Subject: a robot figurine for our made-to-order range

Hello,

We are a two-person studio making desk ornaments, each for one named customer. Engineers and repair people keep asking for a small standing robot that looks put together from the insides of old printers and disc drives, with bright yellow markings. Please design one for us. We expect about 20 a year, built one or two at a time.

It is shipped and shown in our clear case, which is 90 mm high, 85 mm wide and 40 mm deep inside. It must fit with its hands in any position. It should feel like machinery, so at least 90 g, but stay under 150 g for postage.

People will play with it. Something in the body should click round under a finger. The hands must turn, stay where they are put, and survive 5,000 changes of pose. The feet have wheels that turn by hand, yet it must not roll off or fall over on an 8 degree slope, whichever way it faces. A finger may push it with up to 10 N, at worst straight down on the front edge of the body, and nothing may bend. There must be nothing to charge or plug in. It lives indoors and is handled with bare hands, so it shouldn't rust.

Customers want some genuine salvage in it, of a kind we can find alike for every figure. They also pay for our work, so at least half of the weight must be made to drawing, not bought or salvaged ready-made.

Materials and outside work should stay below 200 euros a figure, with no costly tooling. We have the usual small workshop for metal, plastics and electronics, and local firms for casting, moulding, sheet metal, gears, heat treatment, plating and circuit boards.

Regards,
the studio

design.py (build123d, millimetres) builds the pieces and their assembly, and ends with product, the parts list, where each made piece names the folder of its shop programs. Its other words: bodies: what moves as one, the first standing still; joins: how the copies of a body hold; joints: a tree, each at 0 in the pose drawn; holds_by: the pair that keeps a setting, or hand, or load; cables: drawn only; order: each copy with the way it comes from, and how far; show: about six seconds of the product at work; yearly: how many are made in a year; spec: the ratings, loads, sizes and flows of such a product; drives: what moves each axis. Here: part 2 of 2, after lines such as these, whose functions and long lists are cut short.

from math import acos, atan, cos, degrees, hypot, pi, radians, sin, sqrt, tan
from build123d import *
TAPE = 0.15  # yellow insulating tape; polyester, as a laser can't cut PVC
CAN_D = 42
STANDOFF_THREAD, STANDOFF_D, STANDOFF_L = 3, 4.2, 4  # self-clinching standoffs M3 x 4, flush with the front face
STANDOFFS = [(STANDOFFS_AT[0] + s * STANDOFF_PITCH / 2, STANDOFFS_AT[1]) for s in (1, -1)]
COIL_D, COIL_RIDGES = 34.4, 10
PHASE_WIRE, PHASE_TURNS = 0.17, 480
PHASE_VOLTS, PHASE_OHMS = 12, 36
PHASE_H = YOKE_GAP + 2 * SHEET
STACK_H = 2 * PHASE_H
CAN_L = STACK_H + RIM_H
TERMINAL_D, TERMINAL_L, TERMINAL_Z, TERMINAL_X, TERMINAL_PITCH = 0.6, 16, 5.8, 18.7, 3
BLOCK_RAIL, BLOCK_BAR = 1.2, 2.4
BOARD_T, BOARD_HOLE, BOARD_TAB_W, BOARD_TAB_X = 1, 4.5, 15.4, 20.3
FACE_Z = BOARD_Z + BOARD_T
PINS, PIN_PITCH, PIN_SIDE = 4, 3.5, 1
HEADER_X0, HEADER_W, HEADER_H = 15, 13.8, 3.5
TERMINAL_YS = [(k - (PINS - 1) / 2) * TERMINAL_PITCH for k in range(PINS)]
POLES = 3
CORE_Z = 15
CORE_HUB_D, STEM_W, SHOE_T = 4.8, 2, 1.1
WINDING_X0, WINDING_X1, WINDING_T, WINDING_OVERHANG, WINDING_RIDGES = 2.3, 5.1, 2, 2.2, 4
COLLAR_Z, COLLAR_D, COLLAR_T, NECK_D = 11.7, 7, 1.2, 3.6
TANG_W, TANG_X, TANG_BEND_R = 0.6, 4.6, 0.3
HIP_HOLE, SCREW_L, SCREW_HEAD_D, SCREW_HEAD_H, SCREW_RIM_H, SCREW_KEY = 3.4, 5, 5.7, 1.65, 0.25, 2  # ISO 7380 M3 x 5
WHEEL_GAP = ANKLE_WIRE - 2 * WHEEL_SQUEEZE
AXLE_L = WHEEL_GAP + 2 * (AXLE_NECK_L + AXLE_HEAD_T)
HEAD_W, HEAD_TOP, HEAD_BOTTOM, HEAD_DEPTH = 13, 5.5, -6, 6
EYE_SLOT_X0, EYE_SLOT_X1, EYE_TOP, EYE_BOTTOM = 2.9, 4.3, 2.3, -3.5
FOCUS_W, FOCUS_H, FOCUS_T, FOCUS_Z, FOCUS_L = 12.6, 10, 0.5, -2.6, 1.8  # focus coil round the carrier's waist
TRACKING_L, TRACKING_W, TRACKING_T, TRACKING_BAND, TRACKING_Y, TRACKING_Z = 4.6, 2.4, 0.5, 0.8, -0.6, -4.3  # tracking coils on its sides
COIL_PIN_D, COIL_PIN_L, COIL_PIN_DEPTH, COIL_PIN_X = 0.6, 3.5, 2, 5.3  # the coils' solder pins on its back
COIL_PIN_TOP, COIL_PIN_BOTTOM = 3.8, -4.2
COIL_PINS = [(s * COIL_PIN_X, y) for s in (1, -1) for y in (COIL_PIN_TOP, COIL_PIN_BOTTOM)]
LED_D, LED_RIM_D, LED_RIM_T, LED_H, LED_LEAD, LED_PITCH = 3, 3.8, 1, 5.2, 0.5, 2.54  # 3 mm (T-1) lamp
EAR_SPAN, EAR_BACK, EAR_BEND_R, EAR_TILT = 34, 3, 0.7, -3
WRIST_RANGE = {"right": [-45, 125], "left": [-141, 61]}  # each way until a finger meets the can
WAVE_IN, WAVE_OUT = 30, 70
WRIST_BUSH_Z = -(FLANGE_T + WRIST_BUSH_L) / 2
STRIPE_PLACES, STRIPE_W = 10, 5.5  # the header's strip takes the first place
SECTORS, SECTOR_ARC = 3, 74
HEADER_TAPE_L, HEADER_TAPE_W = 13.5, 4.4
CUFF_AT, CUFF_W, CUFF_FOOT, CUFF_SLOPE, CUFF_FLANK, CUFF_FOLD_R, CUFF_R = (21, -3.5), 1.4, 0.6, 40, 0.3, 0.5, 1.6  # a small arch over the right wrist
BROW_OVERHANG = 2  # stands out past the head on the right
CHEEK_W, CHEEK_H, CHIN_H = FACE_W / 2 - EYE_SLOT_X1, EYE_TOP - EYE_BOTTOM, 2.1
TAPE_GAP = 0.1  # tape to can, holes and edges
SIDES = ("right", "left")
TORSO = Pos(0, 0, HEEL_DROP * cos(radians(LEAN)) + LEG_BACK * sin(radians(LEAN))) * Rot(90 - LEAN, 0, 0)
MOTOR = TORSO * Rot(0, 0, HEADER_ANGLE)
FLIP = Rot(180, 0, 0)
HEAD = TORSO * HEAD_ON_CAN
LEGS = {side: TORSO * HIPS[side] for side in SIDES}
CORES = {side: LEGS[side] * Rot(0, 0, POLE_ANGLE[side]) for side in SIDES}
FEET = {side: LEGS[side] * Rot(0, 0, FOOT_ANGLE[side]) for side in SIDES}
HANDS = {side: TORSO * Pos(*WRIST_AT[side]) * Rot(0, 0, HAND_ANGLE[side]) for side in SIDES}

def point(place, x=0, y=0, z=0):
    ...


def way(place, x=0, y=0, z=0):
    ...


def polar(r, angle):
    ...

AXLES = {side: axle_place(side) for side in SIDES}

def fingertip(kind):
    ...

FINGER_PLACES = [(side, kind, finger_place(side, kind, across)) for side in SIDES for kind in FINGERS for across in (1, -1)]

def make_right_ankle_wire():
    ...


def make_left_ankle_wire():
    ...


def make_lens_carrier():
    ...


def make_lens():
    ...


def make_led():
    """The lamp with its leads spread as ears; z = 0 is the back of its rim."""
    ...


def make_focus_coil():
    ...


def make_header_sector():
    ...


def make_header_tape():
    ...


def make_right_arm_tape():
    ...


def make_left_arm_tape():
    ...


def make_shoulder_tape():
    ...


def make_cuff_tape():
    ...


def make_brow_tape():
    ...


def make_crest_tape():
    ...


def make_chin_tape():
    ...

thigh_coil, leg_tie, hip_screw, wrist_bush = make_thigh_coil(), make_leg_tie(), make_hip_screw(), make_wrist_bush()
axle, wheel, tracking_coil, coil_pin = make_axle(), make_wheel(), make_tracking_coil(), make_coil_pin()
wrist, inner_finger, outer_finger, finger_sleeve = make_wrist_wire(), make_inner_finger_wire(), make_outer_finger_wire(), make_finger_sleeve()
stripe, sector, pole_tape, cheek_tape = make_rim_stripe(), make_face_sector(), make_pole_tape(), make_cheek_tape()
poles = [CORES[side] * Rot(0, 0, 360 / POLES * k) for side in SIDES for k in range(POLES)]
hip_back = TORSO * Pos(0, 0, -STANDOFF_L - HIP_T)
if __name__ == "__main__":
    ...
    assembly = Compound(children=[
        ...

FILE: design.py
        *[hip_back * Pos(*at) * FLIP * hip_screw for at in STANDOFFS],  # Hip screw
        *[LEGS[side] * thigh_coil for side in SIDES],  # Thigh coil
        *[LEGS[side] * leg_tie for side in SIDES],  # Leg tie
        FEET["right"] * make_right_ankle_wire(),  # Right ankle wire-1
        FEET["left"] * make_left_ankle_wire(),  # Left ankle wire-1
        *[AXLES[side] * Pos(0, 0, -AXLE_L / 2) * axle for side in SIDES],  # Axle
        *[AXLES[side] * Rot(turn, 0, 0) * Pos(0, 0, WHEEL_GAP / 2) * wheel for side in SIDES for turn in (0, 180)],  # Wheel
        HEAD * make_lens_carrier(),  # Lens carrier-1
        HEAD * make_lens(),  # Lens-1
        HEAD * Pos(0, 0, -HEAD_DEPTH - LED_RIM_T) * Rot(0, 0, EAR_TILT) * make_led(),  # LED-1
        HEAD * Pos(0, 0, FOCUS_Z) * make_focus_coil(),  # Focus coil-1
        *[HEAD * Pos(s * HEAD_W / 2, TRACKING_Y, TRACKING_Z) * Rot(0, s * 90, 0) * tracking_coil for s in (1, -1)],  # Tracking coil
        *[HEAD * Pos(x, y, COIL_PIN_DEPTH - HEAD_DEPTH) * coil_pin for x, y in COIL_PINS],  # Coil pin
        *[HANDS[side] * Pos(0, 0, WRIST_BUSH_Z) * wrist_bush for side in SIDES],  # Wrist bush
        *[HANDS[side] * wrist for side in SIDES],  # Wrist wire
        *[place * inner_finger for _, kind, place in FINGER_PLACES if kind == "inner"],  # Inner finger wire
        *[place * outer_finger for _, kind, place in FINGER_PLACES if kind == "outer"],  # Outer finger wire
        *[place * fingertip(kind) * finger_sleeve for _, kind, place in FINGER_PLACES],  # Finger sleeve
        *[MOTOR * Rot(0, 0, 360 / STRIPE_PLACES * k) * Pos(0, 0, STACK_H) * stripe for k in range(1, STRIPE_PLACES)],  # Rim stripe
        *[MOTOR * Rot(0, 0, 360 / SECTORS * k) * Pos(0, 0, FACE_Z) * sector for k in range(1, SECTORS)],  # Face sector
        MOTOR * Pos(0, 0, FACE_Z) * make_header_sector(),  # Header sector-1
        MOTOR * Pos(BOARD_TAB_X - TAPE_GAP - HEADER_TAPE_W / 2, 0, FACE_Z + HEADER_H) * make_header_tape(),  # Header tape-1
        *[pole * Pos(0, 0, CORE_Z) * pole_tape for pole in poles],  # Pole tape
        TORSO * make_right_arm_tape(),  # Right arm tape-1
        TORSO * make_left_arm_tape(),  # Left arm tape-1
        TORSO * Pos(0, 0, TAPE) * make_shoulder_tape(),  # Shoulder tape-1
        TORSO * Pos(*CUFF_AT, TAPE) * make_cuff_tape(),  # Cuff tape-1
        HEAD * Pos(BROW_OVERHANG / 2, (HEAD_TOP + EYE_TOP) / 2) * make_brow_tape(),  # Brow tape-1
        HEAD * make_crest_tape(),  # Crest tape-1
        *[HEAD * Pos(s * (EYE_SLOT_X1 + CHEEK_W / 2), EYE_BOTTOM + CHEEK_H / 2) * cheek_tape for s in (1, -1)],  # Cheek tape
        HEAD * Pos(0, EYE_BOTTOM - CHIN_H / 2) * make_chin_tape(),  # Chin tape-1
    ])


# ---------------------------------------------------------------- product

def xyz(vector):
    return [round(v, 4) for v in vector]


def copies(name, first, last):
    return [f"{name}-{n}" for n in range(first, last + 1)]


def made(name, material, finish, **more):
    return {name: {"folder": name.lower().replace(" ", "_"), "material": material, "finish": finish, **more}}


def unit_part(unit, name, material, finish, **more):
    return {name: {"bought": unit, "material": material, "finish": finish, **more}}


def put(names, place, x=0, y=0, z=0, travel=30):
    return {"put": [names] if isinstance(names, str) else names, "from": xyz(way(place, x, y, z)), "travel": travel}


def wind(*names, how="wound"):
    return {"put": list(names), "in_place": how}


def on_poles(name, n):
    return copies(name, (n - 1) * POLES + 1, n * POLES)


def leg_steps(n, side):
    armature = [*[f"{name}-{n}" for name in ("Leg shaft", "Armature core", "Commutator hub", "Commutator ring")], *on_poles("Leg winding", n), *on_poles("Commutator segment", n)]
    return [{"group": f"{side} leg", "steps": [{"put": armature}, put(f"Thigh coil-{n}", LEGS[side], z=1)]}, put(f"@{side} leg", TORSO, z=1),
            wind(f"Leg tie-{n}"), put(f"{side.title()} ankle wire-1", LEGS[side], z=-1, travel=12)]


def leg_joins(n, side):
    """Hips and ankles are soft-soldered away from the motor and the wheels, with heels and eyes set level on a flat plate."""
    shaft, tie = f"Leg shaft-{n}", f"Leg tie-{n}"
    return [[tie, shaft, "tie"], [tie, "Hip plate-1", "tie"], [tie, shaft, "solder"], [shaft, "Hip plate-1", "solder"], [f"Thigh coil-{n}", shaft, "solder"],
            [f"{side.title()} ankle wire-1", shaft, "solder"], *[[name, f"Armature core-{n}", "glue"] for name in on_poles("Pole tape", n)]]


def fingers(n):
    """The wires of hand n, each with its sleeve."""
    wires = copies("Inner finger wire", 2 * n - 1, 2 * n) + copies("Outer finger wire", 2 * n - 1, 2 * n)
    return list(zip(wires, copies("Finger sleeve", 4 * n - 3, 4 * n)))


def hand_steps(n, side):
    hand = [{"put": [f"Wrist wire-{n}"]}, *[put(wire, HANDS[side], y=-1, travel=15) for wire, _ in fingers(n)],
            *[put(sleeve, place * fingertip(kind), z=-1, travel=12) for (_, sleeve), (_, kind, place) in zip(fingers(n), FINGER_PLACES[4 * n - 4:])]]
    return [put(f"Wrist bush-{n}", TORSO, z=-1, travel=10), {"group": f"{side} hand", "steps": hand}, put(f"@{side} hand", TORSO, z=1, travel=40)]


def foot_steps(n, side):
    return [put(f"Axle-{n}", AXLES[side], z=1, travel=12), put(f"Wheel-{2 * n - 1}", AXLES[side], z=1, travel=10), put(f"Wheel-{2 * n}", AXLES[side], z=-1, travel=10)]


def lead(place, d, *stations):
    return {"d": d, "finish": "copper", "through": [["torso", xyz(point(place, *at)), xyz(way(place, *towards).normalized())] for at, towards in stations]}


def phase_lead(k):
    """From the top layer of a phase coil to terminal pin k; the first two pins take the rear coil."""
    z, y = PHASE_H + (-1 if k < 2 else 1) * (BLOCK_BAR / 2 + 1), TERMINAL_YS[k]
    return lead(MOTOR, PHASE_WIRE, ((sqrt((COIL_D / 2) ** 2 - y ** 2), y, z), (1, 0, 0)), ((TERMINAL_X - TERMINAL_D / 2, y, z), (1, 0, 0)))


def winding_lead(side, k, hand):
    """From under a leg winding to the tang on one side of it."""
    pole, tang = CORES[side] * Rot(0, 0, 360 / POLES * k), hand * 180 / POLES
    start = (WINDING_X1 - 0.4, hand * STEM_W, CORE_Z - WINDING_T + 0.5)
    return lead(pole, 0.12, (start, (0, hand, -1)), ((*polar(TANG_X - 0.3, tang), COLLAR_Z), (0, 0, -1)))


def head_leads():
    """The focus coil ends on the lower pins; the tracking coils lie in series between the upper ones."""
    back, flank, coil_x = -HEAD_DEPTH - 0.5, HEAD_W / 2 + 0.1, (HEAD_W + TRACKING_T) / 2
    coil_end, pin_x = TRACKING_Z - TRACKING_W / 2, COIL_PIN_X + COIL_PIN_D / 2
    runs = [[((s * FOCUS_W / 2, COIL_PIN_BOTTOM + 0.3, FOCUS_Z + FOCUS_L / 2), (s * 0.3, 0, -1)), ((s * flank, COIL_PIN_BOTTOM, -HEAD_DEPTH), (0, 0, -1)),
             ((s * pin_x, COIL_PIN_BOTTOM, back), (-s, 0, 0))] for s in (1, -1)]
    runs += [[((s * coil_x, TRACKING_Y + 1, coil_end), (0, 0.5, -1)), ((s * pin_x, COIL_PIN_TOP, back), (-s, 1, 0))] for s in (1, -1)]
    runs.append([((coil_x, TRACKING_Y - 1, coil_end), (0, 0, -1)), ((HEAD_W / 2 - 1, EYE_BOTTOM, back), (-1, 0, 0)),
                 ((1 - HEAD_W / 2, EYE_BOTTOM, back), (-1, 0, 0)), ((-coil_x, TRACKING_Y - 1, coil_end), (0, 0, 1))])
    return [lead(HEAD, 0.08, *run) for run in runs]


NUMBERED = list(enumerate(SIDES, 1))
YELLOW, WHITE, BLACK_STEEL = "#ecd81c plastic", "#f2f4ee plastic", "dark grey phosphated steel"
TAPES = ["Rim stripe", "Face sector", "Header sector", "Header tape", "Pole tape", "Right arm tape", "Left arm tape", "Shoulder tape", "Cuff tape", "Brow tape", "Crest tape", "Cheek tape", "Chin tape"]
STACK = ["Rear yoke-1", "Bobbin-1", "Inner yoke-1", "Inner yoke-2", "Bobbin-2", "Front yoke-1"]
ARMATURE = "salvaged armature of a small brushed DC motor, 3 poles, core 15 x 10, shaft 2 x 45"

product = {
    "name": "Scrap robot figurine, a desk ornament",
    "yearly": 20,
    "pieces": {
        **made("Flange", "steel DC01", BLACK_STEEL),
        **made("Can", "mild steel S235", BLACK_STEEL, set=True),
        "Standoff": {"bought": f"STANDOFF M{STANDOFF_THREAD}x{STANDOFF_L}"},
        **made("Rear yoke", "steel DC01", BLACK_STEEL),
        **made("Inner yoke", "steel DC01", BLACK_STEEL),
        **made("Front yoke", "steel DC01", BLACK_STEEL),
        **made("Bobbin", "PA6", WHITE),
        "Phase coil": {"bought": f"enamelled copper wire {PHASE_WIRE} mm, {PHASE_TURNS} turns, {PHASE_OHMS} ohm", "material": "copper", "finish": "copper", "grams": 9.4},
        "Bush": {"bought": "flanged sintered bush 3 x 6 x 4, flange 9 x 1.5", "material": "sintered bronze SINT-A50, oil-soaked", "finish": "bronze, brass-coloured", "grams": 0.91},
        "Thrust washer": {"bought": "ptfe washer M3, 3.2 x 7 x 0.5", "material": "ptfe", "finish": "white plastic", "grams": 0.033},
        **made("Rotor shaft", "stainless steel 420", "stainless steel"),
        **made("Rotor sleeve", "aluminium 6061-T6", "aluminium"),
        "Ring magnet": {"bought": "ferrite ring magnet 22 x 18 x 13, 24 poles round the outside", "material": "ferrite", "finish": "dark grey plastic", "grams": 7.9},
        **made("Pinion", "brass C360", "brass"),
        **made("Terminal block", "resin", "#6f685f plastic"),
        **made("Terminal pin", "brass C260", "tin"),
        **made("Bearing holder", "PA12", WHITE),
        **made("Terminal board", "FR4", WHITE),
        **made("Header housing", "resin", WHITE),
        **made("Header pin", "brass C260", "tin"),
        **unit_part(ARMATURE, "Leg shaft", "steel C45", "lacquered dark steel"),
        **unit_part(ARMATURE, "Armature core", "electrical steel M400-50A", "lacquered dark steel"),
        **unit_part(ARMATURE, "Leg winding", "copper", "copper", grams=0.8),
        **unit_part(ARMATURE, "Commutator hub", "bakelite", "#3a2c20 plastic"),
        **unit_part(ARMATURE, "Commutator segment", "copper", "#3d3226 paint"),
        **unit_part(ARMATURE, "Commutator ring", "phenolic laminate", "#3c3a30 plastic"),
        **made("Hip plate", "steel DC01", "tin"),
        "Hip screw": {"bought": f"ISO7380 M{STANDOFF_THREAD}x{SCREW_L}"},
        **made("Thigh coil", "mild steel S235", "blackened steel"),
        **made("Leg tie", "mild steel S235", "tin"),
        **made("Right ankle wire", "spring steel", "blackened steel"),
        **made("Left ankle wire", "spring steel", "blackened steel"),
        **made("Axle", "mild steel S235", "blackened steel"),
        **made("Wheel", "rubber NR", "black rubber"),
        **made("Lens carrier", "resin", "#b4bab0 plastic"),
        "Lens": {"bought": "objective lens 4.2 mm, plano-convex", "material": "acrylic", "finish": "clear", "grams": 0.02},
        "LED": {"bought": "LED 3 mm, water-clear, long leads", "material": "epoxy", "finish": "#dfe4e0 plastic", "grams": 0.13},
        "Focus coil": {"bought": "enamelled copper wire 0.08 mm, 90 turns", "material": "copper", "finish": "#4a2c1c paint", "grams": 0.17},
        "Tracking coil": {"bought": "self-bonded air coil 4.6 x 2.4 x 0.5", "material": "copper", "finish": "copper", "grams": 0.02},
        **made("Coil pin", "brass C260", "tin"),
        **made("Wrist bush", "rubber EPDM", "black rubber"),
        **made("Wrist wire", "copper", "copper", set=True),
        **made("Inner finger wire", "copper", "copper"),
        **made("Outer finger wire", "copper", "copper"),
        **made("Finger sleeve", "PVC", "#e6eade plastic"),
        **{name: entry for tape in TAPES for name, entry in made(tape, "PET", YELLOW, flexible=True).items()},
    },
    "bodies": {
        "torso": ["Flange-1"],
        "rotor": ["Rotor shaft-1", "Rotor sleeve-1", "Ring magnet-1", "Pinion-1"],
        **{f"{side} hand": [f"Wrist wire-{n}", *[name for finger in fingers(n) for name in finger]] for n, side in NUMBERED},
        **{f"{side} wheels": [f"Axle-{n}", *copies("Wheel", 2 * n - 1, 2 * n)] for n, side in NUMBERED},
    },
    "joins": [
        ["Can-1", "Flange-1", "weld"],  # laser welds at the tenons, from behind
        *[[name, "Flange-1", "press"] for name in copies("Standoff", 1, 2)],
        # Yokes and bobbins are bedded in epoxy; the rim's load passes through the front yoke's edge into the can's shoulder, and not through the stack.
        *[[*pair, "glue"] for pair in zip(["Flange-1", *STACK], STACK)],
        ["Can-1", "Front yoke-1", "stake"],  # the rim is rolled in, not peened
        ["Bush-1", "Flange-1", "press"], ["Bush-2", "Bearing holder-1", "press"],  # the bushes are sold oversize, and their collars lie inside
        *[[f"Phase coil-{n}", f"Bobbin-{n}", "tie"] for n in (1, 2)],
        ["Rotor sleeve-1", "Rotor shaft-1", "press"], ["Pinion-1", "Rotor shaft-1", "press"], ["Ring magnet-1", "Rotor sleeve-1", "glue"],
        *[[name, "Terminal block-1", "glue"] for name in copies("Terminal pin", 1, PINS)],
        *[[name, "Terminal board-1", "solder"] for name in copies("Terminal pin", 1, PINS) + copies("Header pin", 1, PINS)],
        *[[name, "Header housing-1", "glue"] for name in copies("Header pin", 1, PINS)],
        ["Bearing holder-1", "Front yoke-1", "glue"], ["Terminal board-1", "Bearing holder-1", "glue"],
        *[join for n, side in NUMBERED for join in leg_joins(n, side)],
        *[[f"Wheel-{k}", f"Axle-{n}", "press"] for n in (1, 2) for k in (2 * n - 1, 2 * n)],
        ["Lens carrier-1", "Flange-1", "glue"], ["Focus coil-1", "Lens carrier-1", "tie"],
        *[[name, "Lens carrier-1", "glue"] for name in ("Lens-1", "LED-1", "Tracking coil-1", "Tracking coil-2", *copies("Coil pin", 1, 4), "Brow tape-1", "Crest tape-1", "Cheek tape-1", "Cheek tape-2", "Chin tape-1")],
        *[[f"Wrist bush-{n}", "Flange-1", "press"] for n in (1, 2)],
        *[join for n in (1, 2) for wire, sleeve in fingers(n) for join in ([f"Wrist wire-{n}", wire, "solder"], [sleeve, wire, "glue"])],
        # All tape holds by its own adhesive.
        *[[name, "Front yoke-1", "glue"] for name in copies("Rim stripe", 1, STRIPE_PLACES - 1)],
        *[[name, "Terminal board-1", "glue"] for name in ("Face sector-1", "Face sector-2", "Header sector-1")],
        ["Header tape-1", "Header housing-1", "glue"], ["Right arm tape-1", "Flange-1", "glue"], ["Left arm tape-1", "Flange-1", "glue"],
        ["Shoulder tape-1", "Right arm tape-1", "glue"], ["Cuff tape-1", "Right arm tape-1", "glue"],
    ],
    "drives": [],  # no axis is driven: each is turned by hand
    "joints": [
        {"name": "rotor", "type": "hinge", "on": "torso", "moves": "rotor", "at": xyz(TORSO.position), "axis": xyz(way(TORSO, z=1))},
        *[{"name": f"{side} wrist", "type": "hinge", "on": "torso", "moves": f"{side} hand", "at": xyz(HANDS[side].position), "axis": xyz(way(TORSO, z=1)),
           "range": WRIST_RANGE[side], "holds_by": [f"Wrist bush-{n}", f"Wrist wire-{n}"]} for n, side in NUMBERED],
        *[{"name": f"{side} wheels", "type": "hinge", "on": "torso", "moves": f"{side} wheels", "at": xyz(AXLES[side].position), "axis": xyz(way(AXLES[side], z=1)),
           "holds_by": [f"Wheel-{2 * n}", f"{side.title()} ankle wire-1"]} for n, side in NUMBERED],
    ],
    # The figure has no supply, driver, sensor or stop button, and nothing is plugged into its header.
    # Armatures: each winding ends on the two tangs beside it, in delta. Head: the coils end on its four pins; the LED's leads end in the air, as ears.
    "cables": [*[phase_lead(k) for k in range(PINS)], *[winding_lead(side, k, hand) for side in SIDES for k in range(POLES) for hand in (1, -1)], *head_leads()],
    "order": [
        {"put": ["Flange-1"]},
        *[put(names, MOTOR, z=1) for names in ("Can-1", copies("Standoff", 1, 2), "Bush-1")],
        *[{"group": f"spool {n}", "steps": [{"put": [f"Bobbin-{n}"]}, wind(f"Phase coil-{n}")]} for n in (1, 2)],
        {"group": "terminals", "steps": [{"put": ["Terminal block-1"]}, put(copies("Terminal pin", 1, PINS), MOTOR, z=1)]},
        *[put(name, MOTOR, z=1) for name in ("Rear yoke-1", "@spool 1", "Inner yoke-1", "Inner yoke-2", "@spool 2", "Front yoke-1", "@terminals")],
        {"group": "rotor", "steps": [{"put": ["Rotor sleeve-1"]}, put("Rotor shaft-1", MOTOR, z=1), put("Ring magnet-1", MOTOR, z=1)]},
        *[put(name, MOTOR, z=1, travel=40) for name in ("Thrust washer-1", "@rotor")],
        put("Pinion-1", MOTOR, z=-1),  # pressed on while the shaft's front end can be backed
        {"group": "front bearing", "steps": [{"put": ["Bearing holder-1"]}, put("Bush-2", MOTOR, z=-1)]},
        *[put(name, MOTOR, z=1) for name in ("Thrust washer-2", "@front bearing", "Terminal board-1")],
        {"group": "header", "steps": [{"put": ["Header housing-1"]}, put(copies("Header pin", 1, PINS), MOTOR, x=-1)]},
        put("@header", MOTOR, z=1),
        {"group": "head", "steps": [
            {"put": ["Lens carrier-1"]}, wind("Focus coil-1"), put("Tracking coil-1", HEAD, x=1), put("Tracking coil-2", HEAD, x=-1),
            put(copies("Coil pin", 1, 4), HEAD, z=-1), put("Lens-1", HEAD, z=1), put("LED-1", HEAD, z=-1)]},
        put("@head", HEAD, z=-1),
        put("Right arm tape-1", TORSO, x=1), put("Left arm tape-1", TORSO, x=-1), put(["Shoulder tape-1", "Cuff tape-1"], TORSO, z=1),
        *[step for n, side in NUMBERED for step in hand_steps(n, side)],
        {"group": "legs", "steps": [{"put": ["Hip plate-1"]}, *[step for n, side in NUMBERED for step in leg_steps(n, side)]]},
        put("@legs", TORSO, z=-1, travel=40),  # their bare shafts and cores are lacquered after soldering
        put(copies("Hip screw", 1, 2), TORSO, z=-1, travel=10),
        *[step for n, side in NUMBERED for step in foot_steps(n, side)],
        put(copies("Rim stripe", 1, STRIPE_PLACES - 1), MOTOR, z=1),
        put(["Face sector-1", "Face sector-2", "Header sector-1", "Header tape-1"], MOTOR, z=1),
        *[put(f"Pole tape-{(n - 1) * POLES + k + 1}", CORES[side] * Rot(0, 0, 360 / POLES * k), x=1, travel=6) for n, side in NUMBERED for k in range(POLES)],
        *[put(names, HEAD, z=1, travel=10) for names in ("Brow tape-1", "Chin tape-1", ["Cheek tape-1", "Cheek tape-2"])],
        put("Crest tape-1", HEAD, y=1, travel=10),
    ],
    "show": [
        {"move": {"right wrist": WAVE_OUT, "left wrist": -WAVE_OUT}, "seconds": 1},
        {"move": {"right wrist": -WAVE_IN, "left wrist": WAVE_IN}, "seconds": 1},
        {"move": {"right wrist": WAVE_OUT, "left wrist": -WAVE_OUT, "rotor": 360}, "seconds": 1.5},
        {"move": {"right wrist": 0, "left wrist": 0, "rotor": 720, "right wheels": 360, "left wheels": 360}, "seconds": 2.5},
    ],
    "spec": {"grams": 120,
             "loads": [{"on": "Can-1", "newtons": 10, "way": [0, 0, -1], "at": xyz(point(TORSO, y=CAN_D / 2, z=CAN_L))}]},  # a finger pressed on the belly's front edge
}
